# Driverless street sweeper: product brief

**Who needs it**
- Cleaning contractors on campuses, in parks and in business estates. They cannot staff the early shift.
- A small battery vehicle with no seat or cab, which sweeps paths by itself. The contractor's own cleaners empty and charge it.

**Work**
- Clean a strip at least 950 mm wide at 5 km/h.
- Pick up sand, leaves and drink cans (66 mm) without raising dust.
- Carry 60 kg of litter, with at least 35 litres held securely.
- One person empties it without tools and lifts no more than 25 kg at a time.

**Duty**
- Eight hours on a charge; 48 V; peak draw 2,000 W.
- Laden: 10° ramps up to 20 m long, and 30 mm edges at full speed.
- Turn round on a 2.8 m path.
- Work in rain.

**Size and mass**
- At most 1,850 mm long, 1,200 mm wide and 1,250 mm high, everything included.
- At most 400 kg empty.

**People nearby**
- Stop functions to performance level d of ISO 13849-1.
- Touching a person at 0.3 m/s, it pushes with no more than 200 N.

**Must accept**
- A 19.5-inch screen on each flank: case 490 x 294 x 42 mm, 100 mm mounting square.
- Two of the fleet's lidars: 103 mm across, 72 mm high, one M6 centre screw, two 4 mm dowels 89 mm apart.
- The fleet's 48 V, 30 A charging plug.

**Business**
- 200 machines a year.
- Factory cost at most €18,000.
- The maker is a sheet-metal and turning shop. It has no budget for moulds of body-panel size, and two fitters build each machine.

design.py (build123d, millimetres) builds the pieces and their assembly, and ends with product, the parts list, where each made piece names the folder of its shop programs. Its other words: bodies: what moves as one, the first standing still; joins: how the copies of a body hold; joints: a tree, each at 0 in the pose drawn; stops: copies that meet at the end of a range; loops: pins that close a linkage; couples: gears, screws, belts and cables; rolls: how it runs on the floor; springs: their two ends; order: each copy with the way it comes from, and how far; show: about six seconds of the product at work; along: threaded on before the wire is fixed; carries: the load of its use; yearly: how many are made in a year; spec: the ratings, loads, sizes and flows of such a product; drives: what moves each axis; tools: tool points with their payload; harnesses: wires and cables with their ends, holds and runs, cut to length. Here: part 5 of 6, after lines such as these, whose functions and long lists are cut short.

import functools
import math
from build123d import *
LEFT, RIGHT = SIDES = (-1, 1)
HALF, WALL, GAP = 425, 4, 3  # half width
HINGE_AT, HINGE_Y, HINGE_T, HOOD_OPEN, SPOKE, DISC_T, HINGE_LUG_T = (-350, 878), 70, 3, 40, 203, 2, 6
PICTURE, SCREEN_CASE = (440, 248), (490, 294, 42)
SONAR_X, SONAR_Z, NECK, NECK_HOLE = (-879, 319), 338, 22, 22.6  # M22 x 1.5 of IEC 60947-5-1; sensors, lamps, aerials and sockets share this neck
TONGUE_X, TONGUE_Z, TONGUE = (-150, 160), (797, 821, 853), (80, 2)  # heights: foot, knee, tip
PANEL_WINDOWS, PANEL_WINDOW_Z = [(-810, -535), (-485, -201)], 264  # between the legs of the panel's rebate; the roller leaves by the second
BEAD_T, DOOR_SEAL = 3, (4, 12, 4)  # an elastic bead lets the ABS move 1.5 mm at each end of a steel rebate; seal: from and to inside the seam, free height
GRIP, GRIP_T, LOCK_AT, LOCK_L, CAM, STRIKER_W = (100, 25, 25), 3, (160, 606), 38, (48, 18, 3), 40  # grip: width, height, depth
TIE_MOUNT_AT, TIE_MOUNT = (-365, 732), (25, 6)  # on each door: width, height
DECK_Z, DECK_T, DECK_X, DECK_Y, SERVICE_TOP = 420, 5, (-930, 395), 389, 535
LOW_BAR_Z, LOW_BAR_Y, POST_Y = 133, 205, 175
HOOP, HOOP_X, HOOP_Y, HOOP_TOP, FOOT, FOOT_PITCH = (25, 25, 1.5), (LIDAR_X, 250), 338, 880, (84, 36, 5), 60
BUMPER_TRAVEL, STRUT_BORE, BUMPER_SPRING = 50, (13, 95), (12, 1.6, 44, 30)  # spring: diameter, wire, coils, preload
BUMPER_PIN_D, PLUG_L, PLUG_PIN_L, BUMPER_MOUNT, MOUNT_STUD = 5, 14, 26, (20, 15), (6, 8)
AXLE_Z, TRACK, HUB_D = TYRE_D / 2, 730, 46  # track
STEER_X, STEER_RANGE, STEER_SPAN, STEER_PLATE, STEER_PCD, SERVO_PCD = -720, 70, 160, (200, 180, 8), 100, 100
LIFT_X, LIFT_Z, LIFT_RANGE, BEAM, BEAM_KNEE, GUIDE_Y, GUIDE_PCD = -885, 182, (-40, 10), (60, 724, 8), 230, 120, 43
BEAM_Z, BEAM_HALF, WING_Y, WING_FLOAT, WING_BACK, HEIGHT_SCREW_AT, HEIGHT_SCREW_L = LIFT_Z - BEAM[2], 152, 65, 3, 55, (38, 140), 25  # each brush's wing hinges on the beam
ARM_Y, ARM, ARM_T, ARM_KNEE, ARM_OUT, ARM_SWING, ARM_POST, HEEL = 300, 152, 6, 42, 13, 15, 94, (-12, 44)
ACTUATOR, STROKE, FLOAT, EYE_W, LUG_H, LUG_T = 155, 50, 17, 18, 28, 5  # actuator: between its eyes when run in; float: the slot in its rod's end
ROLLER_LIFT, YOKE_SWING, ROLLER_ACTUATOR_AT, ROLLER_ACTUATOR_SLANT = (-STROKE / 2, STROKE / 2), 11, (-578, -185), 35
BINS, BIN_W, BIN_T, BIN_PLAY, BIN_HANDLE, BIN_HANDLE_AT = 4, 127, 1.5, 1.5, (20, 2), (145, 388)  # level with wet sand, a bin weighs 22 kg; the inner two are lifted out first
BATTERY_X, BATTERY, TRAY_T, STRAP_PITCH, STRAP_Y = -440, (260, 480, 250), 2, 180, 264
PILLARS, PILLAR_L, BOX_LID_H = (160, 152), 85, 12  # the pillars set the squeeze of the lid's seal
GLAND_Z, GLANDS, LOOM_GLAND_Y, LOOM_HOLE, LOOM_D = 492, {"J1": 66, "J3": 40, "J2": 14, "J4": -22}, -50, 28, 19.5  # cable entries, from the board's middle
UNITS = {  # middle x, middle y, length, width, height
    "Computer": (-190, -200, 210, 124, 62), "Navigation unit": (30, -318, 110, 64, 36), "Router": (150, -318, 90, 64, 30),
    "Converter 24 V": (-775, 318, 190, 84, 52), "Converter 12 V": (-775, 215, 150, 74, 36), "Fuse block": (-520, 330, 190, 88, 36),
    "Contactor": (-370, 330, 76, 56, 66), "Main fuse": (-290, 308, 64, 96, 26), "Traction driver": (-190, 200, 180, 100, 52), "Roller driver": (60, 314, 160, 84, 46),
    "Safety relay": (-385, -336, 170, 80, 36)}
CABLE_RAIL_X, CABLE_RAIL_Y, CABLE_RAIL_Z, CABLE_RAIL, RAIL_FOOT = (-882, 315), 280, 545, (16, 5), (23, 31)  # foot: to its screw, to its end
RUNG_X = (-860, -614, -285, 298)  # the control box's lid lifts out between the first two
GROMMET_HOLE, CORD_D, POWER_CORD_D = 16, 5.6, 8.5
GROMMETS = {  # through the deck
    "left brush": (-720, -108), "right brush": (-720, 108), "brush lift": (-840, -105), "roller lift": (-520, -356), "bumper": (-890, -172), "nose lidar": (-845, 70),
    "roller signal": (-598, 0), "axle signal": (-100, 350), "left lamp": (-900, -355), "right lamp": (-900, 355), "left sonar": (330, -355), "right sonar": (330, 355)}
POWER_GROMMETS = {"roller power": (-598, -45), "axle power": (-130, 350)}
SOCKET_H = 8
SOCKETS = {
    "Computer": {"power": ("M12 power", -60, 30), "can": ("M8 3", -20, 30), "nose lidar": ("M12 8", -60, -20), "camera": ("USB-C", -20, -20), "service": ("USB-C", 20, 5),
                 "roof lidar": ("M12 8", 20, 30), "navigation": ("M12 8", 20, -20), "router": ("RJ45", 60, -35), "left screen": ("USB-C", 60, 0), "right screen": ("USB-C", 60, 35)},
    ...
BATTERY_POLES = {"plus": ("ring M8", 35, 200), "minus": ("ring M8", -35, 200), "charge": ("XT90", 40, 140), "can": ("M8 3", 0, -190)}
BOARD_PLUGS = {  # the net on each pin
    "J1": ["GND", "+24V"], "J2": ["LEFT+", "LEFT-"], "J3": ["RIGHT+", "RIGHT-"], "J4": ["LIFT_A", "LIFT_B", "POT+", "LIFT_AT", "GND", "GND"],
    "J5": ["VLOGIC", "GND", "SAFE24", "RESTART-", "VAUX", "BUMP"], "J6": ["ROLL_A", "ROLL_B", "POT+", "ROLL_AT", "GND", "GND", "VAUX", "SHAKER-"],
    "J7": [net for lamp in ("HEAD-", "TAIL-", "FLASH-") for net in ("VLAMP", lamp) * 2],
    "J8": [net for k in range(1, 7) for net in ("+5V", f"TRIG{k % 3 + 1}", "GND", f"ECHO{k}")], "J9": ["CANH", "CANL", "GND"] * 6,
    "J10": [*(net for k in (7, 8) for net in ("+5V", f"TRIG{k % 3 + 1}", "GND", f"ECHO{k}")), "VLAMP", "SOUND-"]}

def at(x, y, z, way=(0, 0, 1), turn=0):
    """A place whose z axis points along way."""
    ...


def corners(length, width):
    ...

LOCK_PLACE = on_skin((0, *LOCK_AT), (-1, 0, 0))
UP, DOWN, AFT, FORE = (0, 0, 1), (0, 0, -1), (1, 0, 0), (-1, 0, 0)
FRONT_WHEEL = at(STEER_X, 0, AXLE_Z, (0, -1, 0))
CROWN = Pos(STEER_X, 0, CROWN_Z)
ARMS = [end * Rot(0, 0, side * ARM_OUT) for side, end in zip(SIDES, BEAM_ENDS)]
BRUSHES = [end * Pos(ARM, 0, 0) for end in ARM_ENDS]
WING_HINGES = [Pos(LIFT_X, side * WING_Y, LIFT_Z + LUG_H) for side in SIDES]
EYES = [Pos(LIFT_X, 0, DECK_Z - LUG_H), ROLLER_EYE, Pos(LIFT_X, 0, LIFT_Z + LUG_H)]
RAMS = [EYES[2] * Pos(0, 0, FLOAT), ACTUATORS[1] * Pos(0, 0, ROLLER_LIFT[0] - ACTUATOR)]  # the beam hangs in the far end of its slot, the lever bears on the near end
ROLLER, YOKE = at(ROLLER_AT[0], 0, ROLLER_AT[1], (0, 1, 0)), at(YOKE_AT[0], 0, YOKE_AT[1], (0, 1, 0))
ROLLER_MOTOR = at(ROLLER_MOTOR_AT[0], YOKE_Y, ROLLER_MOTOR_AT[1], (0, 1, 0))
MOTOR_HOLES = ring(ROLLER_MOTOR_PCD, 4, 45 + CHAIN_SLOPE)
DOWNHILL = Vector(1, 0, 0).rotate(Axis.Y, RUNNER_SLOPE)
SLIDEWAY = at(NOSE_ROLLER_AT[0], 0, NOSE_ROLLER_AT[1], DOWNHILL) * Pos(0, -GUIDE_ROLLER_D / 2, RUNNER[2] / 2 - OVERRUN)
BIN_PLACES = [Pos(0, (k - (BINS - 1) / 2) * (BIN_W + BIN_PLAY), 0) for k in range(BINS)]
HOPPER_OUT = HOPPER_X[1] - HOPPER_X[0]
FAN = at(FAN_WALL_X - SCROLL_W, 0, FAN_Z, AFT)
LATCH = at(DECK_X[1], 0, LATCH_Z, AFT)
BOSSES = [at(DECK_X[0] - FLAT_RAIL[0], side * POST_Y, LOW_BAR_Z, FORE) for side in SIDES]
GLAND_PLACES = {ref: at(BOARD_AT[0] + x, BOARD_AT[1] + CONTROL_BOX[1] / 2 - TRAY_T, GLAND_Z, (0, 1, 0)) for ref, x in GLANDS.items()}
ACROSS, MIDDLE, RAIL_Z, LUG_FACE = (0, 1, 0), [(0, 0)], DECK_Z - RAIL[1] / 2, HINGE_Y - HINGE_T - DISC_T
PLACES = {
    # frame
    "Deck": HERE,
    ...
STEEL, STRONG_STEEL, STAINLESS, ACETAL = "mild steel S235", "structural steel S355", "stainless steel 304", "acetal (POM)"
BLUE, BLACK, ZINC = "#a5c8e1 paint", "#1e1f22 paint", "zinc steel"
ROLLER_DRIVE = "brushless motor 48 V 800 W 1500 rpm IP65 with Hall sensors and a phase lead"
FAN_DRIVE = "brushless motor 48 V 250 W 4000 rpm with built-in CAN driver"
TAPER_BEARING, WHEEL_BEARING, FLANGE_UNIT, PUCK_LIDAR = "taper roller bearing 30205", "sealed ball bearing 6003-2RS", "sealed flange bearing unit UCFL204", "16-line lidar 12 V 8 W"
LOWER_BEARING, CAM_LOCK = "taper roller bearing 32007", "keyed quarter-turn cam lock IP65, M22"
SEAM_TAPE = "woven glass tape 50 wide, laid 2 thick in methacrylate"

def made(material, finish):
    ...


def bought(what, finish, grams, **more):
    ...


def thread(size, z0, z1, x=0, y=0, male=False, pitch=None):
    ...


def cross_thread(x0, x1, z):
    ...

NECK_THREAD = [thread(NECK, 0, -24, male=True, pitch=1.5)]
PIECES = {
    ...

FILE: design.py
    "Roller key": bought("parallel key DIN 6885 A 6x6x18", "steel", 4),
    "Roller brush": bought("roller brush 260 x 500, polypropylene bristles", "#3a3a3c plastic", 2600),
    "Flange bearing": bought(FLANGE_UNIT, "#35507a paint", 330),
    "Bearing insert": bought(FLANGE_UNIT, "steel", 130, threads=[cross_thread(16, 10, 30.5)]),
    "Flange bolt": {"bought": "ISO4017 M10x25"},
    "Weld nut": bought("weld nut DIN 929 M10", "steel", 10, material=STEEL, threads=[thread(10, 0, 8)]),
    "Set screw": {"bought": "ISO4026 M6x6"},
    "Roller motor": bought(ROLLER_DRIVE, "aluminium", 5800, threads=[thread(6, 0, -13, x, y) for x, y in MOTOR_HOLES]),
    "Roller motor shaft": bought(ROLLER_DRIVE, "steel", 260),
    "Motor washer": {"bought": "ISO7089 M6"},
    "Motor screw": {"bought": "ISO4017 M6x16"},
    "Motor sprocket": bought("sprocket 06B, 13 teeth, keyed bore 18", "blackened steel", 90, threads=[cross_thread(-15, -9, 13)]),
    "Roller sprocket": bought("sprocket 06B, 32 teeth, keyed bore 20", "blackened steel", 440, threads=[cross_thread(-22, -10, 13)]),
    "Chain": bought("roller chain ISO 606 06B-1, 84 links with its connecting link", "blackened steel", 335),
    "Guard back": made(STEEL, BLACK),
    "Chain guard": made("ABS", "black plastic"),
    "Guard washer": bought("large washer DIN 440 M6", ZINC, 5),
    "Guard screw": {"bought": "ISO7380 M6x16"},
    "Roller cover": made(STEEL, BLACK),
    "Cover screw": {"bought": "ISO4762 M5x8"},
    "Cross flap": made("rubber NR", "black rubber"),
    "Inlet flap": made("rubber NR", "black rubber"),
    "Cross strip": made(STEEL, ZINC),
    "Side skirt": made("rubber NR", "black rubber"),
    "Side strip": made(STEEL, ZINC),
    "Flap screw": {"bought": "ISO7380 M5x16"},
    "Inlet screw": {"bought": "ISO7380 M5x8"},
    "Skirt screw": {"bought": "ISO7380 M5x16"},
    "Flap nut": {"bought": "ISO7040 M5"},
    "Skirt nut": {"bought": "ISO7040 M5"},
    # hopper
    "Hopper floor": made(STAINLESS, "stainless steel"),
    "Hopper side": made(STAINLESS, "stainless steel"),
    "Hopper rim": made(STAINLESS, "stainless steel"),
    "Hopper tag": bought("coded magnet for the safety switch, 18 x 3", "#e0b81e plastic", 2),
    "Bin floor": made("aluminium 5052-H32", BLACK),
    "Bin side": made("aluminium 5052-H32", BLACK),
    "Bin handle": made("aluminium 6063-T6", BLACK),
    "Hopper rail": made(STAINLESS, "stainless steel"),
    "Hopper handle": made(STAINLESS, BLACK),
    "Handle cap": bought("ribbed tube plug, round 22", "black plastic", 2, material="LDPE"),
    "Castor stub": made(STAINLESS, "stainless steel"),
    "Hopper wheel": made(ACETAL, "black plastic"),
    "Guide roller": made(ACETAL, "black plastic"),
    "Deck seal": bought("self-adhesive hollow foam D profile 10 x 10 with a slip coat, 35 N a metre, cut to 1600", "black foam", 36, material="foam"),
    "Throat seal": made("foam", "black foam"),
    "Hopper latch": made(STEEL, ZINC),
    "Wave washer": {"bought": "DIN137 M8"},
    "Latch screw": {"bought": "ISO7380 M8x25"},
    "Latch nut": {"bought": "ISO7040 M8"},
    # filter and fan
    "Panel filter": bought("pleated polyester panel filter 400 x 300 x 80 with gasket", "#7fa8d8 plastic", 1750),
    "Filter clamp": made(STEEL, BLACK),
    "Clamp washer": {"bought": "DIN137 M6"},
    "Wing nut": {"bought": "DIN315 M6"},
    "Shaker": bought("enclosed vibration motor 24 V 30 W", "aluminium", 900),
    "Shaker screw": {"bought": "ISO4762 M5x10"},
    "Filter lid": made(STEEL, BLACK),
    "Lid seal": made("foam", "black foam"),
    "Scroll band": made(STEEL, BLACK),
    "Scroll plate": made(STEEL, BLACK),
    "Exhaust duct": made(STEEL, BLACK),
    "Elbow plate": made(STEEL, BLACK),
    "Exhaust pipe": made(STEEL, BLACK),
    "Scroll screw": {"bought": "ISO4762 M5x80"},
    "Fan motor": bought(FAN_DRIVE, "#2b55b0 paint", 2800),
    "Fan shaft": bought(FAN_DRIVE, "steel", 195, threads=[thread(6, -34, -17)]),
    "Fan screw": {"bought": "ISO4762 M5x10"},
    "Impeller hub": made(STEEL, ZINC),
    "Impeller disc": made(STEEL, ZINC),
    "Impeller ring": made(STEEL, ZINC),
    "Impeller blade": made(STEEL, ZINC),
    # electrics
    "Battery": bought("LiFePO4 battery 48 V 135 Ah with protection board, thermistors, a charge port fused at 40 A and CAN", "#30343a paint", 49000),
    "Battery strap": made(STEEL, ZINC),
    "Strap pad": bought("self-adhesive EPDM sponge strip 30 x 6, cut to 460", "black foam", 12, material="foam"),
    "Strap screw": {"bought": "ISO4762 M5x8"},
    "Computer": bought("fanless vehicle computer 12 V 60 W with CAN and powered sensor ports", "dark grey paint", 2600),
    "Navigation unit": bought("dual-antenna RTK receiver with inertial unit 12 V 4 W", "#b8442c paint", 350),
    "Router": bought("4G router and remote-control receiver, powered over Ethernet 5 W", BLACK, 250),
    "Converter 24 V": bought("DC-DC converter 48 V to 24 V 480 W", "aluminium", 1100),
    "Converter 12 V": bought("DC-DC converter 48 V to 12 V 180 W", "aluminium", 550),
    "Fuse block": bought("fuse block 58 V with two feeds and minus bar, fuses 15, 7.5, 7.5, 7.5, 30 and 25 A", "black plastic", 380),
    "Contactor": bought("sealed DC contactor unit 48 V 100 A, coil 24 V 4 W, with mirror contact and a 10 ohm precharge relay", "black plastic", 540),
    "Main fuse": bought("bolt-down fuse 58 V 60 A in its holder", "#b02020 plastic", 140),
    "Traction driver": bought("brushless motor driver 48 V 45 A peak IP65 with CAN, two-channel safe torque off, forward enable and a brake output on its own 24 V feed", "aluminium", 1100),
    "Roller driver": bought("brushless motor driver 48 V 30 A peak IP65 with CAN and two-channel safe torque off", "aluminium", 800),
    "Safety relay": bought("configurable safety relay PL d 24 V 5 W IP65: two-channel stop and guard inputs, 8k2 edge input, feedback inputs, monitored outputs", "#e0b81e plastic", 480),
    "Unit screw": {"bought": "ISO4762 M5x10"},
    "Control box": made("aluminium 5052-H32", "aluminium"),
    "Box pillar": bought("hexagon spacer M5 x 85, male and female", ZINC, 36, threads=[thread(5, 0, -6, male=True), thread(5, PILLAR_L, PILLAR_L - 10)]),
    "Control lid": made("aluminium 5052-H32", "aluminium"),
    "Control seal": made("foam", "black foam"),
    "Box screw": {"bought": "ISO7380 M5x8"},
    "Standoff": {"bought": "STANDOFF M3x10"},
    "Controller board": made("FR4", "green plastic"),
    "Board screw": {"bought": "ISO4762 M3x6"},
    "Cable rail": made(STEEL, ZINC),
    "Cable rung": made(STEEL, ZINC),
    "Rail screw": {"bought": "ISO4762 M5x10"},
    "Ladder leg": made(STEEL, ZINC),
    "Side apron": made("rubber EPDM", "black rubber"),
    "Nose apron": made("rubber EPDM", "black rubber"),
    "Tail seal": bought("self-adhesive soft EPDM foam strip 12 x 16 with a slip coat, cut to 940", "black foam", 14, material="foam"),
    "Tie mount": bought("self-adhesive cable tie mount 25 x 25", "black plastic", 2),
    "Grommet": bought("strain-relief grommet for a 16 mm hole, 5 to 6 mm cable", "black rubber", 2, material="rubber EPDM"),
    "Power grommet": bought("strain-relief grommet for a 16 mm hole, 8 to 9 mm cable", "black rubber", 1.5, material="rubber EPDM"),
    "Axle grommet": bought("rubber grommet for a 34 mm hole", "black rubber", 6, material="rubber EPDM"),
    "Box grommet": bought("strain-relief grommet for a 16 mm hole in 2 mm sheet, 5 to 6 mm cable", "black rubber", 2, material="rubber EPDM"),
    "Loom grommet": bought("sealing grommet for a 28 mm hole in 2 mm sheet, 18 to 20 mm loom", "black rubber", 5, material="rubber EPDM"),
    # sensors, lamps and switches
    "Lidar": bought(PUCK_LIDAR, "#0c2f45 plastic", 700, threads=[thread(6, 0, 11)]),
    "Lidar cap": bought(PUCK_LIDAR, "aluminium", 130),
    "Lidar collar": bought("self-adhesive EPDM foam tape 9 x 3, cut to 333", "black foam", 2, material="foam"),
    "Lidar dowel": {"bought": "ISO2338 4x10"},
    "Lidar screw": {"bought": "ISO7380 M6x12"},
    "Lidar bracket": made(STEEL, BLACK),
    "Bracket screw": {"bought": "ISO7380 M6x16"},
    "Sonar": bought("ultrasonic range sensor 5 V, M22", "black plastic", 30, threads=NECK_THREAD),
    "Sounder": bought("sealed warning sounder 24 V 1 W 85 dB, M22", "black plastic", 25, threads=NECK_THREAD),
    "Hopper switch": bought("coded magnetic safety switch IP67, two contacts 24 V 0.2 A, M22", "#e0b81e plastic", 40, threads=NECK_THREAD),
    "Camera": bought("sealed USB camera 5 V 2 W, M22", "black plastic", 45, threads=NECK_THREAD),
    "Antenna": bought("GNSS survey antenna 144 mm, M22 stud", "white plastic", 380, threads=NECK_THREAD),
    "Lamp gasket": bought("flat gasket 30 x 62 x 2", "black rubber", 3, material="rubber EPDM"),
    "Amber lamp": bought("LED flasher 24 V 3 W, M22", "#f59a3c plastic", 60, threads=NECK_THREAD),
    "Tail lamp": bought("LED tail lamp 24 V 2 W, M22", "#c4303a plastic", 60, threads=NECK_THREAD),
    "Stop button": bought("emergency stop button 22 mm, twist release, two normally closed contacts 24 V 3 A", "#e03a2a plastic", 55, threads=NECK_THREAD),
    "Charge socket": bought("charge socket 48 V 30 A with cap and a pilot contact that the plug opens, M22", "black plastic", 90, threads=NECK_THREAD),
    "Isolator": bought("battery isolator switch 48 V 100 A, M22", "#b02020 plastic", 160, threads=NECK_THREAD),
    "Data port": bought("sealed USB service port with cap, M22", "black plastic", 30, threads=NECK_THREAD),
    "Panel nut": bought("panel nut M22x1.5", "black plastic", 3, threads=[thread(NECK, 0, 6, pitch=1.5)]),
    "Headlamp": bought("flush LED headlamp 190 mm 24 V 12 W", "white plastic", 420),
    # shell
    "Left flank": made("ABS", BLUE),
    "Right flank": made("ABS", BLUE),
    "Roof": made("ABS", BLUE),
    "Nose": made("ABS", BLUE),
    "Tail": made("ABS", BLUE),
    "Left nose tape": bought(f"{SEAM_TAPE}, cut to 470", "white plastic", 60, material="fabric"),
    "Right nose tape": bought(f"{SEAM_TAPE}, cut to 470", "white plastic", 60, material="fabric"),
    "Roof tape": bought(f"{SEAM_TAPE}, 3,950 in three lengths", "white plastic", 520, material="fabric"),
    "Upper fin": made("ABS", BLUE),
    "Lower fin": made("ABS", BLUE),
    "Lidar shelf": made("ABS", BLUE),
    "Louvre insert": made("aluminium 5052-H32", BLUE),
    "Louvre bead": bought("elastic acrylic foam bonding tape 13 x 0.5, 2,340 in ten lengths", "black foam", 11, material="foam"),
    "Door rebate": made(STEEL, BLACK),
    "Door boss": made(STEEL, BLACK),
    "Panel rebate": made(STEEL, BLACK),
    "Door bead": bought("elastic acrylic foam bonding tape 14 x 3, cut to 2650", "black foam", 75, material="foam"),
    "Panel bead": bought("elastic acrylic foam bonding tape 14 x 3, cut to 900", "black foam", 27, material="foam"),
    "Door seal": bought("self-adhesive soft EPDM foam tape 8 x 4, cut to 2540", "black foam", 10, material="foam"),
    "Shell bracket": made(STEEL, ZINC),
    "Shell screw": {"bought": "ISO4762 M6x16"},
    "Nose bracket": made(STEEL, ZINC),
    "Nose screw": {"bought": "ISO4762 M5x10"},
    "Left door": made("ABS", BLUE),
    "Right door": made("ABS", BLUE),
    "Left low panel": made("ABS", BLUE),
    "Right low panel": made("ABS", BLUE),
    "Door tongue": made(STEEL, ZINC),
    "Door washer": bought("washer ISO 7093 M6, painted", BLUE, 3),
    "Door screw": {"bought": "ISO7380 M6x16", "finish": BLUE},
    "Mount washer": bought("large washer DIN 440 M6", ZINC, 5),
    "Bracket nut": bought("flanged weld nut DIN 977 M6", "steel", 5, material=STEEL, threads=[thread(6, 0, 6)]),
    "Door magnet": {"bought": "MAGNET 20x5"},
    "Panel peg": made("stainless steel 303", "stainless steel"),
    "Panel hook": made("stainless steel 303", "stainless steel"),
    "Panel magnet": {"bought": "MAGNET 20x5"},
    "Screen": bought("open-frame 19.5 inch outdoor LCD with toughened glass, USB-C 20 W", "#c5d6e2 plastic", 3600, threads=[thread(4, -SCREEN_CASE[2], 8 - SCREEN_CASE[2], x, y) for x, y in corners(100, 100)]),
    "Screen bezel": made("acrylic", "black plastic"),
    "Bezel bead": bought("elastic acrylic foam bonding tape 19 x 0.5, cut to 1740", "black foam", 12, material="foam"),
    "Foot bead": bought("elastic polyurethane adhesive, 12 ml, laid 2 thick", "black rubber", 15, material="rubber"),
    "Screen gasket": made("foam", "black foam"),
    "Screen strap": made("aluminium 5052-H32", "aluminium"),
    "Screen screw": {"bought": "ISO7380 M4x8"},
    "Hood": made("ABS", BLUE),
    "Hood hinge": made(STRONG_STEEL, BLACK),
    "Hood seal": bought("self-adhesive EPDM foam profile 24 x 5, cut to 790", "black foam", 12, material="foam"),
    "Hood edge seal": bought("self-adhesive EPDM foam edge profile 8 x 7, cut to 1960", "black foam", 12, material="foam"),
    "Hood grip": made("PA12", BLUE),
    "Hood striker": made(STEEL, ZINC),
    "Hood lock": bought(CAM_LOCK, "chrome", 55, threads=NECK_THREAD),
    "Lock barrel": bought(CAM_LOCK, "chrome", 35, threads=[thread(5, -LOCK_L - CAM[2], 10 - LOCK_L)]),
    "Lock cam": bought("flat cam 48 for an 8 mm square", ZINC, 20),
    "Cam screw": {"bought": "ISO7380 M5x8"},
    "Friction disc": made("phosphor bronze", "bronze"),
    "Disc spring": bought("disc spring washer DIN 6796 M8, set to 4 kN", "blackened steel", 3, material="spring steel"),
    "Hinge screw": {"bought": "ISO4017 M8x25"},
    "Hinge nut": {"bought": "ISO7040 M8"},
    # bumper
    "Bumper bow": made(STEEL, BLACK),
    "Bumper strut": made(STRONG_STEEL, "blackened steel"),
    "Bumper mount": bought("bonded anti-vibration mount 20 x 15, 70 Shore A, two steel studs M6 x 8", "black rubber", 16,
                           threads=[thread(MOUNT_STUD[0], z, z + way * MOUNT_STUD[1], male=True) for z, way in zip((0, BUMPER_MOUNT[1]), SIDES)]),
    "Bow stub": made(STEEL, BLACK),
    "Tie tab": made(STEEL, BLACK),
    "Safety edge": bought("pressure-sensitive safety edge 22 x 11 with an 8k2 end resistor, 24 V", "black rubber", 275, material="rubber EPDM"),
    "Bumper boss": made(STEEL, BLACK),
    "Bumper bush": made(ACETAL, "white plastic"),
    "Bumper spring": made(STAINLESS, "stainless steel"),
    "Bumper plug": made(STEEL, ZINC),
    "Plug pin": bought("spring pin ISO 8752 5x26, stainless", "steel", 3, material="stainless spring steel 301"),
    "Bow cap": bought("ribbed tube plug 20 x 20", "black plastic", 3, material="LDPE"),
    "Bar cap": bought("ribbed tube plug 20 x 40", "black plastic", 5, material="LDPE"),
}


# ---------------------------------------------------------------- bodies, joins and joints
def each(*names):
    return [f"{name}-{k}" for name in names for k in range(1, len(PLACES[name]) + 1)]


def some(name, *numbers):
    return [f"{name}-{k}" for k in numbers]


def of(k, *names):
    return [f"{name}-{k}" for name in names]


def on_side(k, *names):
    """The copies on the left (1) or on the right (2)."""
    return [copy for copy in each(*names) if place_of(copy).position.Y * SIDES[k - 1] > 0]


def place_of(copy):
    name, _, k = copy.rpartition("-")
    return PLACES[name][int(k) - 1]


def xyz(vector, digits=3):
    return [round(v, digits) + 0.0 for v in vector]


def axis_of(copy, sense=1):
    return xyz(place_of(copy).z_axis.direction * sense, 6)


def joined(kind, to, *copies):
    return [[copy, to, kind] for copy in copies]


def paired(kind, these, those):
    return [[a, b, kind] for a, b in zip(these, those)]


def joint(name, kind, on, moves, place, **more):
    return {"name": name, "type": kind, "on": on, "moves": moves, "at": xyz(place.position), "axis": xyz(place.z_axis.direction, 6), **more}


HANDS = {1: "left", 2: "right"}
IDLERS = dict(zip((f"{hand} {what}" for what in ("hopper wheel", "rear hopper wheel", "nose roller") for hand in HANDS.values()), each("Hopper wheel", "Guide roller")))
BODIES = {
    "frame": ["Deck-1"],
    **{f"{hand} wheel": of(k, "Half shaft", "Rear hub", "Hub key", "Hub washer", "Hub nut", "Tyre") + some("Rim half", 2 * k - 1, 2 * k) + each("Wheel bolt")[6 * k - 6:6 * k] for k, hand in HANDS.items()},
    "fork": each("Fork crown", "Fork leg", "Steering stop", "Steering stem", "Bearing cone", "Lower cone", "Stem nut", "Stem key", "Servo output", "Front axle", "Axle spacer", "Bearing spacer", "Wheel bearing inner", "Fork screw"),
    "front wheel": each("Front hub", "Wheel bearing outer") + ["Tyre-3"] + some("Rim half", 5, 6) + each("Wheel bolt")[12:],
    "lift beam": each("Lift beam", "Beam lug", "Guide rod", "Wing pin") + some("Pin washer", 1, 2, 5, 6) + some("Pin screw", 1, 2, 5, 6) + ["Clevis pin-3"] + some("Pin clip", 3, 11, 12),
    **{f"{hand} wing": of(k, "Lift wing", "Pivot pin", "Height screw", "Height nut") + of(k + 2, "Pin washer", "Pin screw") + of(k + 6, "Pin washer", "Pin screw") + some("Stop post", k + 2, k + 4)
       + some("Actuator lug", 2 * k + 3, 2 * k + 4) for k, hand in HANDS.items()},
    "brush ram": ["Actuator rod-1"],
    **{f"{hand} arm": of(k, "Brush arm", "Brush gearmotor") + some("Pivot sleeve", k + 2) + some("Pivot bush", k + 2, k + 4) + some("Stop post", k + 6) + each("Gearmotor screw")[4 * k - 4:4 * k] for k, hand in HANDS.items()},
    **{f"{hand} brush": of(k, "Brush shaft", "Brush hub", "Shaft key", "Shaft washer", "Shaft screw", "Side brush") + each("Brush washer")[3 * k - 3:3 * k] + each("Brush bolt")[3 * k - 3:3 * k] for k, hand in HANDS.items()},
    "yoke": each("Cross shaft", "Drive arm", "Idler arm", "Yoke hub", "Lift lever", "Lever hub", "Lever pin", "Lift stud", "Guard post", "Yoke key", "Yoke washer", "Yoke screw",
                 "Flange bearing", "Flange bolt", "Weld nut", "Roller motor", "Motor washer", "Motor screw", "Chain", "Guard back", "Chain guard", "Guard washer", "Guard screw") + ["Pin clip-4"],
    "roller": each("Roller shaft", "Roller hub", "Roller brush", "Bearing insert", "Roller sprocket") + some("Roller key", 1, 2, 3) + some("Set screw", 1, 2, 3, 4, 6),
    "roller rotor": ["Roller motor shaft-1", "Motor sprocket-1", "Roller key-4", "Set screw-5"],
    "roller actuator": ["Actuator-2"],
    "roller ram": ["Actuator rod-2"],
    "impeller": each("Fan shaft", "Impeller hub", "Impeller disc", "Impeller ring", "Impeller blade") + of(3, "Shaft key", "Shaft washer", "Shaft screw"),
    "hopper": each("Hopper floor", "Hopper side", "Hopper rim", "Hopper rail", "Hopper handle", "Handle cap", "Hopper tag", "Castor stub", "Bin floor", "Bin side", "Bin handle") + each("Pin clip")[4:10],
    **{name: [copy] for name, copy in IDLERS.items()},
    "latch": ["Hopper latch-1"],
    "bumper": each("Bumper bow", "Bow stub", "Tie tab", "Bumper mount", "Bumper strut", "Safety edge", "Bow cap"),
    "hood": each("Hood", "Hood hinge", "Hood striker", "Hood edge seal"),
    "hood lock": each("Lock barrel", "Lock cam", "Cam screw"),
}

JOINS = [
    # screws in tapped holes and the filter studs are set with medium thread locker, dowels with retaining compound; neither is listed
    # MIG welds of the frame, the fork, the arms and the fan; TIG welds of the stainless hopper and its aluminium bins
    *joined("weld", "Deck-1", *each("Frame rail", "Cross member", "Front member", "Side plate", "Bulkhead", "Throat wall", "Hopper keeper", "Filter box", "Fan wall", "Battery tray"), *some("Actuator lug", 1, 2, 3, 4)),
    *joined("weld", "Filter box-1", "Fan wall-1", *each("Lid ear")),
    *joined("weld", "Filter seat-1", "Filter box-1", "Fan wall-1"),
    *joined("weld", "Steering plate-1", *each("Cross member"), *some("Stop post", 1, 2)),
    *joined("weld", "Fork crown-1", *each("Fork leg", "Steering stop", "Steering stem")),
    *joined("weld", "Lift beam-1", *each("Beam lug")),
    *joined("weld", "Idler arm-1", "Yoke hub-1", *some("Weld nut", 1, 2)),
    *joined("weld", "Lift lever-1", "Lever hub-1", "Lift stud-1"),
    *joined("weld", "Drive arm-1", "Yoke hub-2", *each("Guard post"), *some("Weld nut", 3, 4)),
    *joined("weld", "Impeller disc-1", *each("Impeller hub", "Impeller blade")),
    *joined("weld", "Impeller ring-1", *each("Impeller blade")),
    *joined("weld", "Scroll plate-1", "Scroll band-1"),
    *paired("weld", ["Centring fork-1", "Castor stub-7"], of(1, "Throat wall", "Hopper floor")),
    *joined("weld", "Exhaust duct-1", "Scroll plate-1", "Scroll band-1", "Elbow plate-1"),
    *joined("weld", "Exhaust pipe-1", "Elbow plate-1"),
    *[join for k, side in enumerate(each("Bin side")) for join in joined("weld", side, *of(k // 2 + 1, "Bin floor", "Bin handle"))],
    *joined("rests", "Hopper floor-1", *each("Bin floor")),
    *joined("weld", "Bumper bow-1", *each("Bow stub", "Tie tab")),
    *paired("weld", each("Bracket nut"), each("Shell bracket") + ["Nose plate-1"] * 2),
    *paired("weld", each("Door boss"), some("Door rebate", 1, 1, 2, 2)),
    *joined("weld", "Low bar-1", *each("Bumper boss")),
    *paired("weld", each("Hoop post"), each("Hoop foot")),
    *paired("weld", each("Hoop post"), some("Hoop beam", 1, 1, 2, 2)),
    # bearings, bushes, dowels and clinch parts
    *joined("press", "Steering housing-1", *each("Bearing cup", "Lower cup", "Stem seal")),
    *joined("press", "Front hub-1", *each("Wheel bearing outer")),
    *joined("press", "Lever hub-1", "Lever pin-1"),
    *joined("press", "Control box-1", *each("Standoff")),
    *joined("press", "Bumper bow-1", *each("Bow cap")),
    *joined("press", "Low bar-1", *each("Bar cap")),
    *joined("press", "Hopper handle-1", *each("Handle cap")),
    *paired("press", each("Bumper bush", "Plug pin"), each("Bumper boss", "Bumper plug")),
    *paired("press", each("Pivot bush"), some("Pivot sleeve", 1, 2, 3, 4, 3, 4)),
    *paired("press", each("Lidar dowel"), ["Mast head-1"] * 2 + ["Lidar bracket-1"] * 2),
    # methacrylate bonds of the shell, contact adhesive under the seals
    *joined("glue", "Roof-1", "Tail-1", "Upper fin-1", "Lower fin-1"),
    *joined("glue", "Nose-1", *each("Lidar shelf", "Headlamp", "Left nose tape", "Right nose tape", "Nose bracket", "Hood grip")),
    *joined("glue", "Roof tape-1", "Roof-1", "Tail-1"),
    *joined("glue", "Hood-1", "Hood striker-1", "Hood edge seal-1"),
    *joined("glue", "Hoop beam-2", *each("Roof pad")),
    *joined("glue", "Deck-1", *each("Side apron", "Nose apron")),
    *paired("glue", each("Strap pad"), each("Battery strap")),
    *paired("glue", of(1, "Tail seal", "Hopper tag"), of(1, "Tail", "Hopper rim")),

    *paired("glue", of(1, "Hood hinge", "Safety edge", "Deck seal", "Throat seal", "Lid seal", "Hood seal", "Lidar collar"), of(1, "Hood", "Bumper bow", "Deck", "Throat wall", "Filter lid", "Roof", "Lidar")),
]
for k, hand in HANDS.items():
    flank, door, panel = of(1, *(f"{hand.title()} {part}" for part in ("flank", "door", "low panel")))
    JOINS += [
        *joined("weld", f"Frame rail-{k}", *each("Cross member", "Front member"), f"Side plate-{k}"),
        *joined("weld", f"Side plate-{k}", "Bulkhead-1", "Throw plate-1", "Throat wall-1", *of(k, "Axle saddle", "Hopper runner", "Pivot sleeve", "Bay lip")),
        *joined("weld", f"Front post-{k}", *of(1, "Front member", "Low bar", "Nose plate")),
        *joined("weld", f"Hoop rail-{k}", *each("Hoop beam")),
        *joined("weld", f"Cable rail-{k}", *each("Cable rung"), *on_side(k, "Ladder leg")),
        *joined("weld", f"Lift wing-{k}", *some("Stop post", k + 2, k + 4), *some("Actuator lug", 2 * k + 3, 2 * k + 4)),
        *joined("weld", f"Mast-{k}", "Hoop beam-1", "Mast head-1"),
        *joined("weld", f"Hinge lug-{k}", "Hoop beam-1", *some("Stop post", k + 8, k + 10)),
        *joined("weld", f"Brush arm-{k}", f"Pivot sleeve-{k + 2}", f"Stop post-{k + 6}"),
        *joined("weld", f"Hopper side-{k}", *of(1, "Hopper floor", "Hopper rim", "Hopper handle"), f"Hopper rail-{k}", *some("Castor stub", k, k + 2, k + 4)),
        *joined("glue", flank, *of(1, "Roof", "Nose", "Tail", "Roof tape", f"{hand.title()} nose tape"), *of(k, "Louvre bead", "Door bead", "Panel bead"), *each("Shell bracket")[3 * k - 3:3 * k]),
        *paired("glue", of(k, "Louvre bead", "Door bead", "Door seal", "Panel bead", "Screen gasket"), of(k, "Louvre insert", "Door rebate", "Door rebate", "Panel rebate", "Screen bezel")),
        *joined("glue", door, *on_side(k, "Bezel bead", "Foot bead", "Door tongue", "Door magnet", "Tie mount")),
        *joined("glue", f"Screen bezel-{k}", f"Bezel bead-{k}"),
        *joined("glue", f"Screen strap-{k}", *on_side(k, "Foot bead")),
        *joined("glue", panel, *on_side(k, "Panel magnet", "Panel peg", "Panel hook")),
        *joined("magnet", f"Door rebate-{k}", *on_side(k, "Door magnet")),
        *joined("magnet", f"Panel rebate-{k}", *on_side(k, "Panel magnet")),
    ]

JOINTS = [
    *[joint(f"{hand} wheel", "hinge", "frame", f"{hand} wheel", at(0, side * TRACK / 2, AXLE_Z, (0, -1, 0))) for side, hand in zip(SIDES, HANDS.values())],
    joint("steering", "hinge", "frame", "fork", CROWN, range=[-STEER_RANGE, STEER_RANGE]),
    joint("front wheel", "hinge", "fork", "front wheel", FRONT_WHEEL),
    joint("brush lift", "slide", "frame", "brush ram", RAMS[0], range=list(LIFT_RANGE)),
    # the beam hangs on the ram by its weight, in a slot, so that the ram can't force the brushes into the road
    joint("brush float", "slide", "brush ram", "lift beam", EYES[2], range=[0, FLOAT], after={"brush lift": LIFT_RANGE[1] - FLOAT}, holds_by="load"),
    # each wing lies on its height screw; 45 N under a brush's rim lifts that brush alone, by up to 20 mm
    *[joint(f"{hand} wing", "hinge", "lift beam", f"{hand} wing", WING_HINGES[k - 1] * at(0, 0, 0, (SIDES[k - 1], 0, 0)), range=[0, WING_FLOAT], after={"brush lift": -10}) for k, hand in HANDS.items()],
    *[joint(f"{hand} arm", "hinge", f"{hand} wing", f"{hand} arm", ARMS[k - 1] * Rot(180 * (k - 1), 0, 0), range=[0, ARM_SWING]) for k, hand in HANDS.items()],
    *[joint(f"{hand} brush", "hinge", f"{hand} arm", f"{hand} brush", BRUSHES[k - 1]) for k, hand in HANDS.items()],
    joint("roller yoke", "hinge", "frame", "yoke", YOKE * Rot(180, 0, 0), range=[-YOKE_SWING, YOKE_SWING]),
    joint("actuator swing", "hinge", "frame", "roller actuator", EYES[1] * Rot(90, 0, 0), range=[-5, 5]),
    joint("roller lift", "slide", "roller actuator", "roller ram", RAMS[1] * Rot(180, 0, 0), range=list(ROLLER_LIFT)),
    joint("roller", "hinge", "yoke", "roller", ROLLER),
    joint("roller motor", "hinge", "yoke", "roller rotor", ROLLER_MOTOR),
    joint("fan", "hinge", "frame", "impeller", FAN),
    joint("bumper", "slide", "frame", "bumper", at(BOSSES[0].position.X, 0, LOW_BAR_Z, AFT), range=[0, BUMPER_TRAVEL]),
    joint("latch", "hinge", "frame", "latch", LATCH, holds_by=["Wave washer-1", "Hopper latch-1"]),
    # the hopper is drawn down its runners and skids, dips its tail until its wheels land, and rolls out on the level; the slide is the chord of that path
    joint("hopper", "slide", "frame", "hopper", SLIDEWAY, range=[0, HOPPER_OUT], comes_out=True, after={"latch": 180}, holds_by=["Hopper latch-1", "Hopper floor-1"]),
    *[joint(name, "hinge", "hopper", name, place_of(copy)) for name, copy in IDLERS.items()],
    joint("hood lock", "hinge", "frame", "hood lock", LOCK_PLACE, range=[0, 90], holds_by=["Hood lock-1", "Lock barrel-1"]),
    # 20 Nm of friction, set by the hinge nuts, against 11 Nm of the hood's weight: 50 N at the grip
    joint("hood", "hinge", "frame", "hood", at(HINGE_AT[0], 0, HINGE_AT[1], ACROSS), range=[0, HOOD_OPEN], after={"hood lock": 90}, holds_by=["Friction disc-1", "Hood hinge-1"]),
]

DRIVES = [
    # 800 W at 2,550 rpm through 25:1 and the differential: 33 Nm a wheel at 102 rpm, which is 5 km/h.
    *[{"joint": f"{hand} wheel", "by": ["Transaxle-1", f"Half shaft-{k}"], "rated": 33, "peak": 80, "speed": 612, "brake": True} for k, hand in HANDS.items()],
    {"joint": "steering", "by": ["Steering servo-1", "Servo output-1"], "rated": 45, "peak": 110, "speed": 60},
    *[{"joint": f"{hand} brush", "by": of(k, "Brush gearmotor", "Brush shaft"), "rated": 7, "peak": 18, "speed": 600} for k, hand in HANDS.items()],
    {"joint": "brush lift", "by": of(1, "Actuator", "Actuator rod"), "rated": 750, "peak": 1000, "speed": 10, "brake": True},
    {"joint": "roller lift", "by": of(2, "Actuator", "Actuator rod"), "rated": 750, "peak": 1000, "speed": 10, "brake": True},
    # 800 W at 1,500 rpm; the 13:32 chain turns the roller at up to 610 rpm
    {"joint": "roller motor", "by": ["Roller motor-1", "Roller motor shaft-1"], "rated": 5, "peak": 8.5, "speed": 9000},
    {"joint": "fan", "by": ["Fan motor-1", "Fan shaft-1"], "rated": 0.59, "peak": 1.2, "speed": 24000},
]


# ---------------------------------------------------------------- order of assembly
def put(copies, way=None, travel=60, **more):
    return {"put": [copies] if isinstance(copies, str) else list(copies), **({"from": list(way), "travel": travel} if way else {}), **more}


def along(copies, sense=1, travel=40):
    """Steps that bring each copy in along its own axis; those that come the same way share a step."""
    ways = {}
    for copy in copies:
        ways.setdefault(tuple(axis_of(copy, sense)), []).append(copy)
    return [put(same, way, travel) for way, same in ways.items()]


def aside(name, steps, way=None, travel=60, **more):
    """A sub-assembly that is built on the bench, and the step that fits it."""
    return [{"group": name, "steps": steps}, put("@" + name, way, travel, **more)]


def wheel_steps(k):
    out = axis_of(f"Tyre-{k}")
    return [*aside(f"wheel {k}", [put(f"Rim half-{2 * k - 1}"), put(f"Tyre-{k}", out, 90), put(f"Rim half-{2 * k}", out)], out, 100), *along(each("Wheel bolt")[6 * k - 6:6 * k])]


def bracket_steps(indices, way):
    """Each bracket gets its weld nut before it is plated and bonded in."""
    brackets = each("Shell bracket")
    return [step for k in indices for step in aside(f"bracket {k + 1}", [put(brackets[k]), put(f"Bracket nut-{k + 1}", UP)], way)]


def bin_steps(k):
    """The outer bins are let down in the hopper's middle and pushed aside under the rim; the inner ones then go straight down."""
    sideways = -BIN_PLACES[k - 1].position.Y * (k in (1, BINS))
    steps = [put(f"Bin floor-{k}"), put(f"Bin side-{2 * k - 1}", PORT), put(f"Bin handle-{k}", UP), put(f"Bin side-{2 * k}", STARBOARD)]
    return aside(f"bin {k}", steps, path=[[0, sideways, 0]] * bool(sideways) + [[0, 0, 350]])


def clip_step(k):
    return put(f"Pin clip-{k}", xyz(-place_of(f"Pin clip-{k}").x_axis.direction), 14)


def fitted(copies, first_nut):
    return [*along(copies, travel=50), *along(each("Panel nut")[first_nut - 1:first_nut - 1 + len(copies)], travel=45)]


def hooked_in(k, z, angle):
    """A panel is pushed up behind its rebate at height z with its foot held out, and then swung shut."""
    side = SIDES[k - 1]
    return {"turn": {"at": [0, side * (HALF - WALL - BEAD_T), z], "axis": [side, 0, 0], "angle": angle}, "path": [[0, 0, -10], [0, side * 90, 0]]}


PORT, STARBOARD = OUT = (0, -1, 0), (0, 1, 0)
ORDER = [
    # the frame is welded upside down on its deck
    put("Deck-1"), put(each("Frame rail"), DOWN), put("Front member-1", DOWN), put(each("Cross member"), DOWN), put(some("Actuator lug", 1, 2, 3, 4) + each("Hopper keeper"), DOWN),
    *[step for k in HANDS for step in aside(f"side plate {k}", [put(f"Side plate-{k}"), put(of(k, "Axle saddle", "Hopper runner", "Pivot sleeve"), OUT[2 - k]), put(f"Bay lip-{k}", OUT[k - 1])], DOWN)],
    put("Throw plate-1", DOWN, 370), put("Bulkhead-1", DOWN, 370), put("Throat wall-1", DOWN, 370), put("Centring fork-1", DOWN, 200), put("Steering plate-1", DOWN), put(some("Stop post", 1, 2), DOWN),
    put(each("Front post"), FORE), put("Low bar-1", DOWN), put(each("Bumper boss"), FORE, 90), put("Nose plate-1", FORE), put(some("Bracket nut", 7, 8), AFT, 15),
    put("Filter box-1", UP), put("Filter seat-1", UP, 240), put("Fan wall-1", FORE), put("Battery tray-1", UP),
    put(each("Lid ear"), UP), put(each("Lid stud"), UP), put(each("Filter stud"), DOWN, 120), *along(each("Grommet", "Power grommet", "Axle grommet") + ["Box grommet-1"], travel=15), put("Throat seal-1", AFT, 20), put("Deck seal-1", DOWN, 20),
    *along(each("Cross flap", "Inlet flap"), travel=20), *along(each("Cross strip"), travel=20), *along(each("Flap screw", "Inlet screw")), *along(each("Flap nut"), travel=12),
    put(each("Bay skid"), AFT), *along(each("Skid screw")), *fitted(["Hopper switch-1"], 23), *along(each("Bar cap")),
    put(each("Bumper bush"), FORE), put(each("Bumper strut"), AFT, 200), put(each("Bumper spring"), AFT, 170), put(each("Bumper plug"), AFT), put(each("Plug pin"), DOWN),
    # rear axle
    put(each("Transaxle", "Half shaft"), DOWN, 200), *along(each("Axle bolt")), *along(each("Axle nut"), travel=25), *along(each("Hub key"), travel=10),
    *along(each("Rear hub"), travel=80), *along(each("Hub washer")), *along(each("Hub nut")), *wheel_steps(1), *wheel_steps(2),
    # steering
    *aside("steering head", [put("Steering housing-1"), put(each("Lower cup", "Lower cone"), DOWN), put(each("Bearing cup", "Bearing cone"), UP), put("Stem seal-1", DOWN)], DOWN),
    *along(each("Housing screw")),
    *aside("fork", [put("Fork crown-1"), put(["Steering stem-1", "Steering stop-1"], UP), put(each("Fork leg"), DOWN)], DOWN, 140),
    put("Stem nut-1", UP, 80), *along(each("Stem key"), travel=8), put(["Steering servo-1", "Servo output-1"], UP), *along(each("Servo screw")),
    *aside("front wheel", [put("Front hub-1"), put(of(1, "Wheel bearing inner", "Wheel bearing outer"), STARBOARD), put("Bearing spacer-1", PORT, 70),
                           put(of(2, "Wheel bearing inner", "Wheel bearing outer"), PORT), put("Front axle-1", STARBOARD, 110), put("Axle spacer-1", PORT), *wheel_steps(3)], DOWN, 150),
    *along(each("Fork screw")),
    # roller and yoke; a worn roller is drawn out to the left: idler arm and cover are fixed guards and come off by their screws, bearing and hub by a set screw each
    *aside("roller", [put("Roller shaft-1"), *along(some("Roller key", 1, 2), travel=10), put("Roller hub-1", PORT, 140), put("Roller brush-1", STARBOARD, 640), put("Roller hub-2", STARBOARD, 160),
                      *along(some("Set screw", 1, 2))], DOWN, 220),
    *[step for k in HANDS for step in aside(f"roller cover {k}", [
        put(f"Roller cover-{k}"), *along(of(k, "Side skirt")), *along(of(k, "Side strip")), *along(each("Skirt screw")[3 * k - 3:3 * k]), *along(each("Skirt nut")[3 * k - 3:3 * k])], OUT[k - 1], 100)],
    *along(each("Cover screw")),
    *along(some("Pivot bush", 1, 2)),
    *aside("roller lift", [*aside("lift lever", [put("Lift lever-1"), put("Lever hub-1", PORT), put("Lift stud-1", STARBOARD)]), put(of(2, "Actuator", "Actuator rod"), STARBOARD), clip_step(4)], DOWN, 220),
    put("Clevis pin-2", path=[[0, -50, 0], [0, 0, -380]]), clip_step(2), put("Cross shaft-1", PORT, 640), put("Lever pin-1", DOWN), *along(each("Yoke shim")), *along(each("Yoke key"), travel=8),
    *aside("idler arm", [put("Idler arm-1"), put(["Yoke hub-1", *some("Weld nut", 1, 2)], STARBOARD)], PORT),
    *aside("drive arm", [put("Drive arm-1"), put(["Yoke hub-2", *some("Weld nut", 3, 4)], PORT), put(each("Guard post"), STARBOARD), put(["Roller motor-1", "Roller motor shaft-1"], PORT, 90),
                         *along(each("Motor washer")), *along(each("Motor screw"))], STARBOARD, 200),
    *along(each("Yoke washer")), *along(each("Yoke screw")), *[put(of(k, "Flange bearing", "Bearing insert"), OUT[k - 1], 80) for k in HANDS], *along(each("Flange bolt")), *along(some("Set screw", 3, 4), travel=15),
    put("Guard back-1", STARBOARD), *along(some("Roller key", 3, 4), travel=8), put(["Motor sprocket-1", "Roller sprocket-1"], STARBOARD), *along(some("Set screw", 5, 6), travel=15), put("Chain-1", in_place="threaded"),
    put("Chain guard-1", STARBOARD), *along(each("Guard washer")), *along(each("Guard screw")),
    # brush lift
    put(each("Guide bush"), UP, 90), *along(each("Guide screw")), put(of(1, "Actuator", "Actuator rod"), DOWN), *along(["Clevis pin-1"], -1), clip_step(1),
    *aside("brush lift", [
        put("Lift beam-1"), put(each("Beam lug"), UP),
        *[step for k in HANDS for step in aside(f"wing {k}", [
            put(f"Lift wing-{k}"), *along(some("Stop post", k + 2, k + 4)), put(some("Actuator lug", 2 * k + 3, 2 * k + 4), UP), *along(of(k, "Pivot pin")), *along(of(k + 2, "Pin washer")), *along(of(k + 2, "Pin screw")),
            *along(of(k, "Height nut")), *along(of(k, "Height screw"))], UP)],
        put(each("Wing pin"), FORE, 70), clip_step(11), clip_step(12), *along(each("Guide rod")), *along(some("Pin washer", 1, 2)), *along(some("Pin screw", 1, 2)),
        *[step for k in HANDS for step in aside(f"brush arm {k}", [
            put(f"Brush arm-{k}"), *along([f"Pivot sleeve-{k + 2}", f"Stop post-{k + 6}"]), *along(some("Pivot bush", k + 2, k + 4)), *along(of(k, "Brush gearmotor", "Brush shaft")),
            *along(each("Gearmotor screw")[4 * k - 4:4 * k]), *along(of(k, "Shaft key"), travel=8), *along(of(k, "Brush hub"), -1), *along(of(k, "Shaft washer")), *along(of(k, "Shaft screw"))], axis_of(f"Brush arm-{k}"))],
        *along(some("Pin washer", 7, 8)), *along(some("Pin screw", 7, 8)), put(each("Arm spring"), UP, 30)], DOWN, 300),
    *along(some("Pin washer", 5, 6)), *along(some("Pin screw", 5, 6)), put("Clevis pin-3", path=[[0, -38, 0], [0, 0, 22], [-120, 0, 0]]), clip_step(3),
    # filter
    put("Shaker-1", UP, 240), *along(each("Shaker screw")), *aside("filter", [put("Filter clamp-1"), put("Panel filter-1", UP)], path=[[0, 0, -120], [460, 0, 0]]),
    put(each("Clamp washer"), DOWN), put(some("Wing nut", 1, 2, 3, 4), DOWN),
    # electrics, fan and upper frame
    put("Battery-1", UP), *[step for k in HANDS for step in aside(f"battery strap {k}", [put(f"Battery strap-{k}"), put(f"Strap pad-{k}", DOWN)], UP, 240)],
    *along(each("Strap screw")), put(each(*UNITS), UP), *along(each("Unit screw")),
    *aside("control box", [put("Control box-1"), put(each("Standoff"), DOWN, 15), *along(each("Box grommet", "Loom grommet")[1:], travel=15)], UP), *along(each("Box pillar")),
    put("Controller board-1", UP), *along(each("Board screw")),
    *fitted(["Charge socket-1", "Isolator-1", "Stop button-2", "Data port-1"], 13),
    *aside("cable ladder", [put("Cable rail-1"), put(each("Cable rung"), STARBOARD), put("Cable rail-2", STARBOARD), put(each("Ladder leg"), DOWN)], UP, 350), *along(each("Rail screw")),
    *aside("fan", [put("Scroll plate-1"), put("Scroll band-1", AFT), put("Exhaust duct-1", PORT), put("Elbow plate-1", PORT), put("Exhaust pipe-1", DOWN), put(["Fan motor-1", "Fan shaft-1"], FORE), *along(each("Fan screw")), *along(["Shaft key-3"], travel=8),
                   *aside("impeller", [put("Impeller disc-1"), put("Impeller hub-1", FORE), put(each("Impeller blade"), AFT), put("Impeller ring-1", AFT)], AFT), *along(["Shaft washer-3"]), *along(["Shaft screw-3"])], UP, 300),
    *along(each("Scroll screw"), travel=85),
    *aside("upper frame", [
        put("Hoop beam-1"), put(each("Hoop rail"), AFT), put("Hoop beam-2", AFT), put(each("Hoop post"), DOWN), put(each("Hoop foot"), DOWN), put(each("Mast"), UP), put("Mast head-1", UP),
        put(each("Hinge lug"), FORE), *along(some("Stop post", 9, 10, 11, 12)), put("Hood hinge-1", xyz(Vector(1, 0, 0).rotate(Axis.Y, -SPOKE)), 90), put(each("Friction disc"), DOWN),
        *along(each("Disc spring")), *along(each("Hinge screw")), *along(each("Hinge nut"), travel=20),
        put(each("Roof pad"), UP), put(some("Lidar dowel", 1, 2), UP), put(of(1, "Lidar", "Lidar cap"), UP), *along(["Lidar screw-1"]), put("Lidar collar-1", UP, 80)], UP, 300),
    *[put(copy, UP, 70) for copy in each("Foot screw")], *aside("filter lid", [put("Filter lid-1"), put("Lid seal-1", DOWN)], UP, 40), put(some("Wing nut", 5, 6), UP, 20),
    *aside("control lid", [put("Control lid-1"), put("Control seal-1", DOWN)], path=[[0, 0, 12], [0, 95, 0], [0, 0, 120], [-400, 0, 0]]), *along(each("Box screw")),
    *aside("hopper", [put("Hopper floor-1"), *[put(f"Hopper side-{k}", OUT[k - 1]) for k in HANDS], put("Hopper rim-1", UP), put("Hopper handle-1", AFT, 120), *along(each("Castor stub")),
                      *[put(f"Hopper rail-{k}", OUT[k - 1]) for k in HANDS], *along(each("Handle cap"), travel=15), *along(each("Hopper wheel", "Guide roller")), *map(clip_step, range(5, 11)), put("Hopper tag-1", UP),
                      *bin_steps(1), *bin_steps(4), *bin_steps(2), *bin_steps(3)], path=[xyz(DOWNHILL * HOPPER_OUT), [60, 0, 0]]),
    put("Hopper latch-1", AFT), put("Wave washer-1", AFT), *along(each("Latch screw")), *along(each("Latch nut"), travel=20),
    # the shell is bonded in a jig, dressed, and lowered over the chassis
    *aside("shell", [
        put("Roof-1"), put("Hood seal-1", DOWN), put("Lower fin-1", UP), put("Upper fin-1", UP), put("Tail-1", AFT), put("Left flank-1", PORT), put("Nose-1", FORE), put("Right flank-1", STARBOARD),
        put(each("Left nose tape", "Right nose tape", "Roof tape"), in_place="poured"), put(each("Nose bracket", "Hood grip"), AFT),
        *[step for k in HANDS for step in (
            put(of(k, "Louvre bead", "Door bead", "Panel bead"), OUT[2 - k]), put(of(k, "Louvre insert", "Panel rebate"), OUT[2 - k]),
            *aside(f"door rebate {k}", [put(f"Door rebate-{k}"), put(on_side(k, "Door boss"), OUT[k - 1])], OUT[2 - k]), put(f"Door seal-{k}", OUT[k - 1]), *bracket_steps(range(3 * k - 3, 3 * k), OUT[2 - k]))],
        *along(each("Hood lock", "Lock barrel"), travel=50), *along(["Panel nut-19"], travel=45), *along(each("Lock cam")), *along(each("Cam screw")),
        *along(each("Lamp gasket")), *fitted(each("Sonar")[:4] + each("Camera", "Tail lamp", "Antenna", "Amber lamp") + ["Stop button-1"], 1), *along(each("Headlamp")),
        *fitted(some("Sonar", 7, 8) + ["Sounder-1"], 20), put("Tail seal-1", FORE, 20)], UP, 1100),
    *along(each("Mount washer")), *along(each("Shell screw", "Nose screw")), *fitted(some("Sonar", 5, 6), 17),
    put("Nose apron-1", UP), put(each("Side apron"), in_place="threaded"),  # the limp strips are fed in under the hood and along the doorways
    *aside("nose lidar", [put("Lidar bracket-1"), *along(some("Lidar dowel", 3, 4)), *along(of(2, "Lidar", "Lidar cap")), *along(["Lidar screw-2"])], FORE, 80), *along(each("Bracket screw")), put("Lidar shelf-1", FORE, 100),
    *aside("bumper", [put("Bumper bow-1"), put(each("Bow stub", "Tie tab"), AFT), put(each("Bumper mount"), AFT), *along(each("Bow cap")), put("Safety edge-1", FORE)], FORE),
    *aside("hood", [put("Hood-1"), put("Hood edge seal-1", DOWN)], UP, 200),
    put("Hood striker-1", path=[[2, -32, 0], [60, 0, 0], [0, -400, 0], [420, 0, 0], [0, -200, 0]]),  # set to the shut cam, through the left doorway
    *[step for k, hand in HANDS.items() for step in aside(f"{hand} door", [
        put(f"{hand.title()} door-1"), put(f"Bezel bead-{k}", OUT[k - 1]), put(f"Screen bezel-{k}", OUT[k - 1]), put(f"Screen gasket-{k}", OUT[2 - k]),
        put(on_side(k, "Screen", "Foot bead", "Door magnet", "Door tongue", "Tie mount"), OUT[2 - k]),
        put(f"Screen strap-{k}", OUT[2 - k]), *along(each("Screen screw")[4 * k - 4:4 * k])], **hooked_in(k, TONGUE_Z[2] - 5, 4))],
    *along(each("Door washer")), *along(each("Door screw")),
    *[step for k, hand in HANDS.items() for step in aside(f"{hand} low panel", [put(f"{hand.title()} low panel-1"), put(on_side(k, "Panel magnet", "Panel peg", "Panel hook"), OUT[2 - k])], **hooked_in(k, PANEL_WINDOW_Z, 8))],
    *along(each("Side brush"), -1), *along(each("Brush washer")), *along(each("Brush bolt")),
]


# ---------------------------------------------------------------- wiring
# 48 V standby: battery, 60 A main fuse, isolator, fuse block (16 mm2). It feeds both converters (15 A and 7.5 A fuses).
# 48 V drive:   the same, through the contactor. Traction driver (17 A, 30 A fuse): transaxle, its Hall encoder and its brake.
#               Roller driver (17 A, 25 A fuse): roller motor and its Hall sensors. Steering servo (4.5 A) and fan (5.5 A): 7.5 A fuses.
# Charging:     30 A from the socket to the battery's own fused charge port. Any plug in the socket, live or dead, opens its pilot contact.
# 24 V, 20 A:   converter to the controller board, which feeds the safety relay (2 A fuse) and switches brushes (3.8 A each), lifts (1.5 A each),
#               shaker and lamps. It sets each lift by its potentiometer. The right brush's cores are crossed, so the brushes turn against each other.
#               Each brush has a shunt and a 5 A fuse: over 4.5 A for two seconds, the board stops and lifts it and reports the jam.
# 12 V, 15 A:   converter to the computer, whose ports feed both lidars, camera, navigation unit, router and screens.
# 5 V, 2 A:     on the board, for the eight sonars. CAN joins board, computer, battery, both drivers, servo and fan.
# Stop:         each button has two channels to the safety relay, and the edge an input of its own. Separate outputs drop the contactor, both channels of
#               safe torque off in both drivers, the brake's 24 V feed and SAFE24, which the board's motor gates and its relay need. The computer stays on.
#               There is no restart unless the contactor's mirror contact is shut and the board's motor rail is dead.
# Interlocks:   the hopper's switch (two channels) and the charge socket's pilot go to the safety relay too, and act as a stop button does.
# Start:        the drives charge through 10 ohm for half a second; the contactor then closes on less than 40 A.
# Bump:         the lidars slow the machine to 0.3 m/s near anything in its way, or to 0.1 m/s down slopes over 3 degrees, and the edge stops everything. After a restart only FORWARD
#               stays off while the edge is pressed, so the machine can back away: at 0.1 m/s, after two seconds of sounder and flashers,
#               and only while the four rear sonars see nothing.
# Energy:       2,000 W is the peak, on a slope. Sweeping on the level takes 750 W: traction 150 (400 kg, 2% drag, 5 km/h), roller 170, side brushes 60,
#               fan 180 (3,500 rpm, and more as the filter loads), steering 10, computer, sensors and screens 130, lamps, coils and losses 50. Eight hours take 6 of the pack's 6.5 kWh.
# Every ring terminal wears a push-on boot, which is not drawn
def port(copy, kind, point, out=UP, **more):
    """An end on a bought unit; point and out are in the unit's own frame."""
    place = place_of(copy) * at(*point, out)
    return {"on": copy, "by": kind, "at": xyz(place.position, 1), "out": xyz(place.z_axis.direction), "row": xyz(place.x_axis.direction), **more}


def socket(unit, name, out=UP, **more):
    kind, x, y = (BATTERY_POLES if unit == "Battery" else SOCKETS[unit])[name]
    height = BATTERY[2] if unit == "Battery" else UNITS[unit][4]
    return port(f"{unit}-1", kind, (x, y, height + SOCKET_H), out, **({"row": UP} if kind.startswith("ring") else {"keyed": "coloured sleeve, and the branch's length"}), **more)


def on_board(ref, **more):
    return {"board": "Controller board-1", "ref": ref, **more}


def tie(copy, point, way):
    return {"tie": copy, "at": xyz(point, 1), "along": way}


def breakout(*point):
    return {"at": point, "along": AFT}


def rail(side, x, over):
    """A tie on a rail of the cable ladder; the bundle's middle lies that far over the bar, or under it."""
    return tie(f"Cable rail-{(side + 3) // 2}", (x, side * CABLE_RAIL_Y, CABLE_RAIL_Z + over - CABLE_RAIL[1] * (over < 0)), AFT)


def rung(k, y, over):
    return tie(f"Cable rung-{k}", (RUNG_X[k - 1], y, CABLE_RAIL_Z + over - CABLE_RAIL[1] * (over < 0)), ACROSS)


def hoop(copy, face, y, z):
    """A tie on the front (-1) or rear (1) face of a tube of the upper frame."""
    return tie(copy, (place_of(copy).position.X + face * (HOOP[0] / 2 + 4.5), y, z), axis_of(copy))


def screen_port(k):
    return port(f"Screen-{k}", "USB-C", (SIDES[k - 1] * 170, 85, 11 - SCREEN_CASE[2]), (SIDES[k - 1], 0, 0))


def door_tie(k):
    return {**tie(f"Tie mount-{k}", (place_of(f"Tie mount-{k}") * Pos(0, 0, -TIE_MOUNT[1] - 2.5)).position, AFT), "after": f"@{HANDS[k]} door"}


def grip(name):
    kind, names = ("Grommet", GROMMETS) if name in GROMMETS else ("Power grommet", POWER_GROMMETS)
    return {"by": f"{kind}-{list(names).index(name) + 1}", "at": [*names[name], DECK_Z + DECK_T / 2], "along": UP}


def gland(ref):
    """The grommet by which that plug's cable leaves the control box."""
    return {"by": f"Box grommet-{list(GLANDS).index(ref) + 2}", "at": xyz((GLAND_PLACES[ref] * Pos(0, 0, TRAY_T / 2)).position), "along": ACROSS}


def supply(net, source, load, size, amps):
    return [["GND", f"{source}.1", f"{load}.1", f"{size} mm2 black", amps], [net, f"{source}.2", f"{load}.2", f"{size} mm2 red", amps]]


def from_plug(ref, first, end, colours, amps):
    """Wires from consecutive pins of a board plug to one unit."""
    return [[BOARD_PLUGS[ref][first - 1 + k], f"{ref}.{first + k}", f"{end}.{k + 1}", f"AWG22 {colour}", amps] for k, colour in enumerate(colours.split())]


def from_relay(source, first, end, nets, amps):
    """Wires from consecutive pins of one of the safety relay's sockets to one unit."""
    return [[net, f"{source}.{first + k}", f"{end}.{k + 1}", "AWG24 orange", amps] for k, net in enumerate(nets.split())]


def board_cable(ref, first, end, amps, pins=(1, 2)):
    """A cable from consecutive pins of a board plug to those pins of a unit; its first two cores feed the motor."""
    colours = "brown blue red white black".split()
    cores = [[BOARD_PLUGS[ref][first - 1 + k], str(first + k), str(pin), colours[k], amps if k < 2 else 0.01] for k, pin in enumerate(pins)]
    return {"kind": f"{len(pins)}x{0.75 if len(pins) == 2 else 0.5} PUR drag-chain cable", "d": CORD_D, "from": ref, "to": end, "cores": cores}


def motor_cable(kind, d, source, end, nets, amps):
    colours = "brown black grey white green yellow pink".split()
    return {"kind": kind, "d": d, "from": source, "to": end, "cores": [[net, str(k), str(k), colours[k - 1], amps] for k, net in enumerate(nets.split(), 1)]}


def ready_made(kind, d, source, end, amps):
    return {"kind": kind, "d": d, "from": source, "to": end, "amps": amps}


THREADED, CROSSED, WITH_POTENTIOMETER = {"fitted_in_place": True}, (2, 1), (1, 2, 3, 4, 5)
LAMPS = [f"{lamp}{k}" for lamp in ("head", "tail", "amber") for k in HANDS]
NODES = ["servo", "battery", "computer", "fan", "traction", "roller"]
HARNESSES = [
    {"name": "Battery plus", "after": "Scroll screw-4",
     "ends": {"pole": socket("Battery", "plus", STARBOARD), "fuse": socket("Main fuse", "in", FORE)},
     "runs": [["pole", 355, [-385, 295, 675], [-335, 336, 560], "fuse"]],
     "wires": [["BAT+", "pole.1", "fuse.1", "16 mm2 red", 42]]},
    {"name": "Battery minus", "after": "Scroll screw-4",
     "ends": {"pole": socket("Battery", "minus", STARBOARD), "bar": socket("Fuse block", "minus", FORE)},
     "runs": [["pole", 415, [-490, 290, 680], [-590, 315, 640], [-640, 328, 540], "bar"]],
     "wires": [["GND", "pole.1", "bar.1", "16 mm2 black", 42]]},
    {"name": "Standby link", "after": "Scroll screw-4",
     "ends": {"stud": socket("Contactor", "in", STARBOARD), "feed": socket("Fuse block", "standby feed", STARBOARD)},
     "runs": [["stud", 150, [-405, 395, 482], "feed"]],
     "wires": [["+48V", "stud.1", "feed.1", "16 mm2 red", 14]]},
    {"name": "Drive link", "after": "Scroll screw-4",
     "ends": {"stud": socket("Contactor", "out", FORE), "feed": socket("Fuse block", "drive feed", AFT)},
     "runs": [["stud", 67, "feed"]],
     "wires": [["DRIVE+", "stud.1", "feed.1", "16 mm2 red", 36]]},
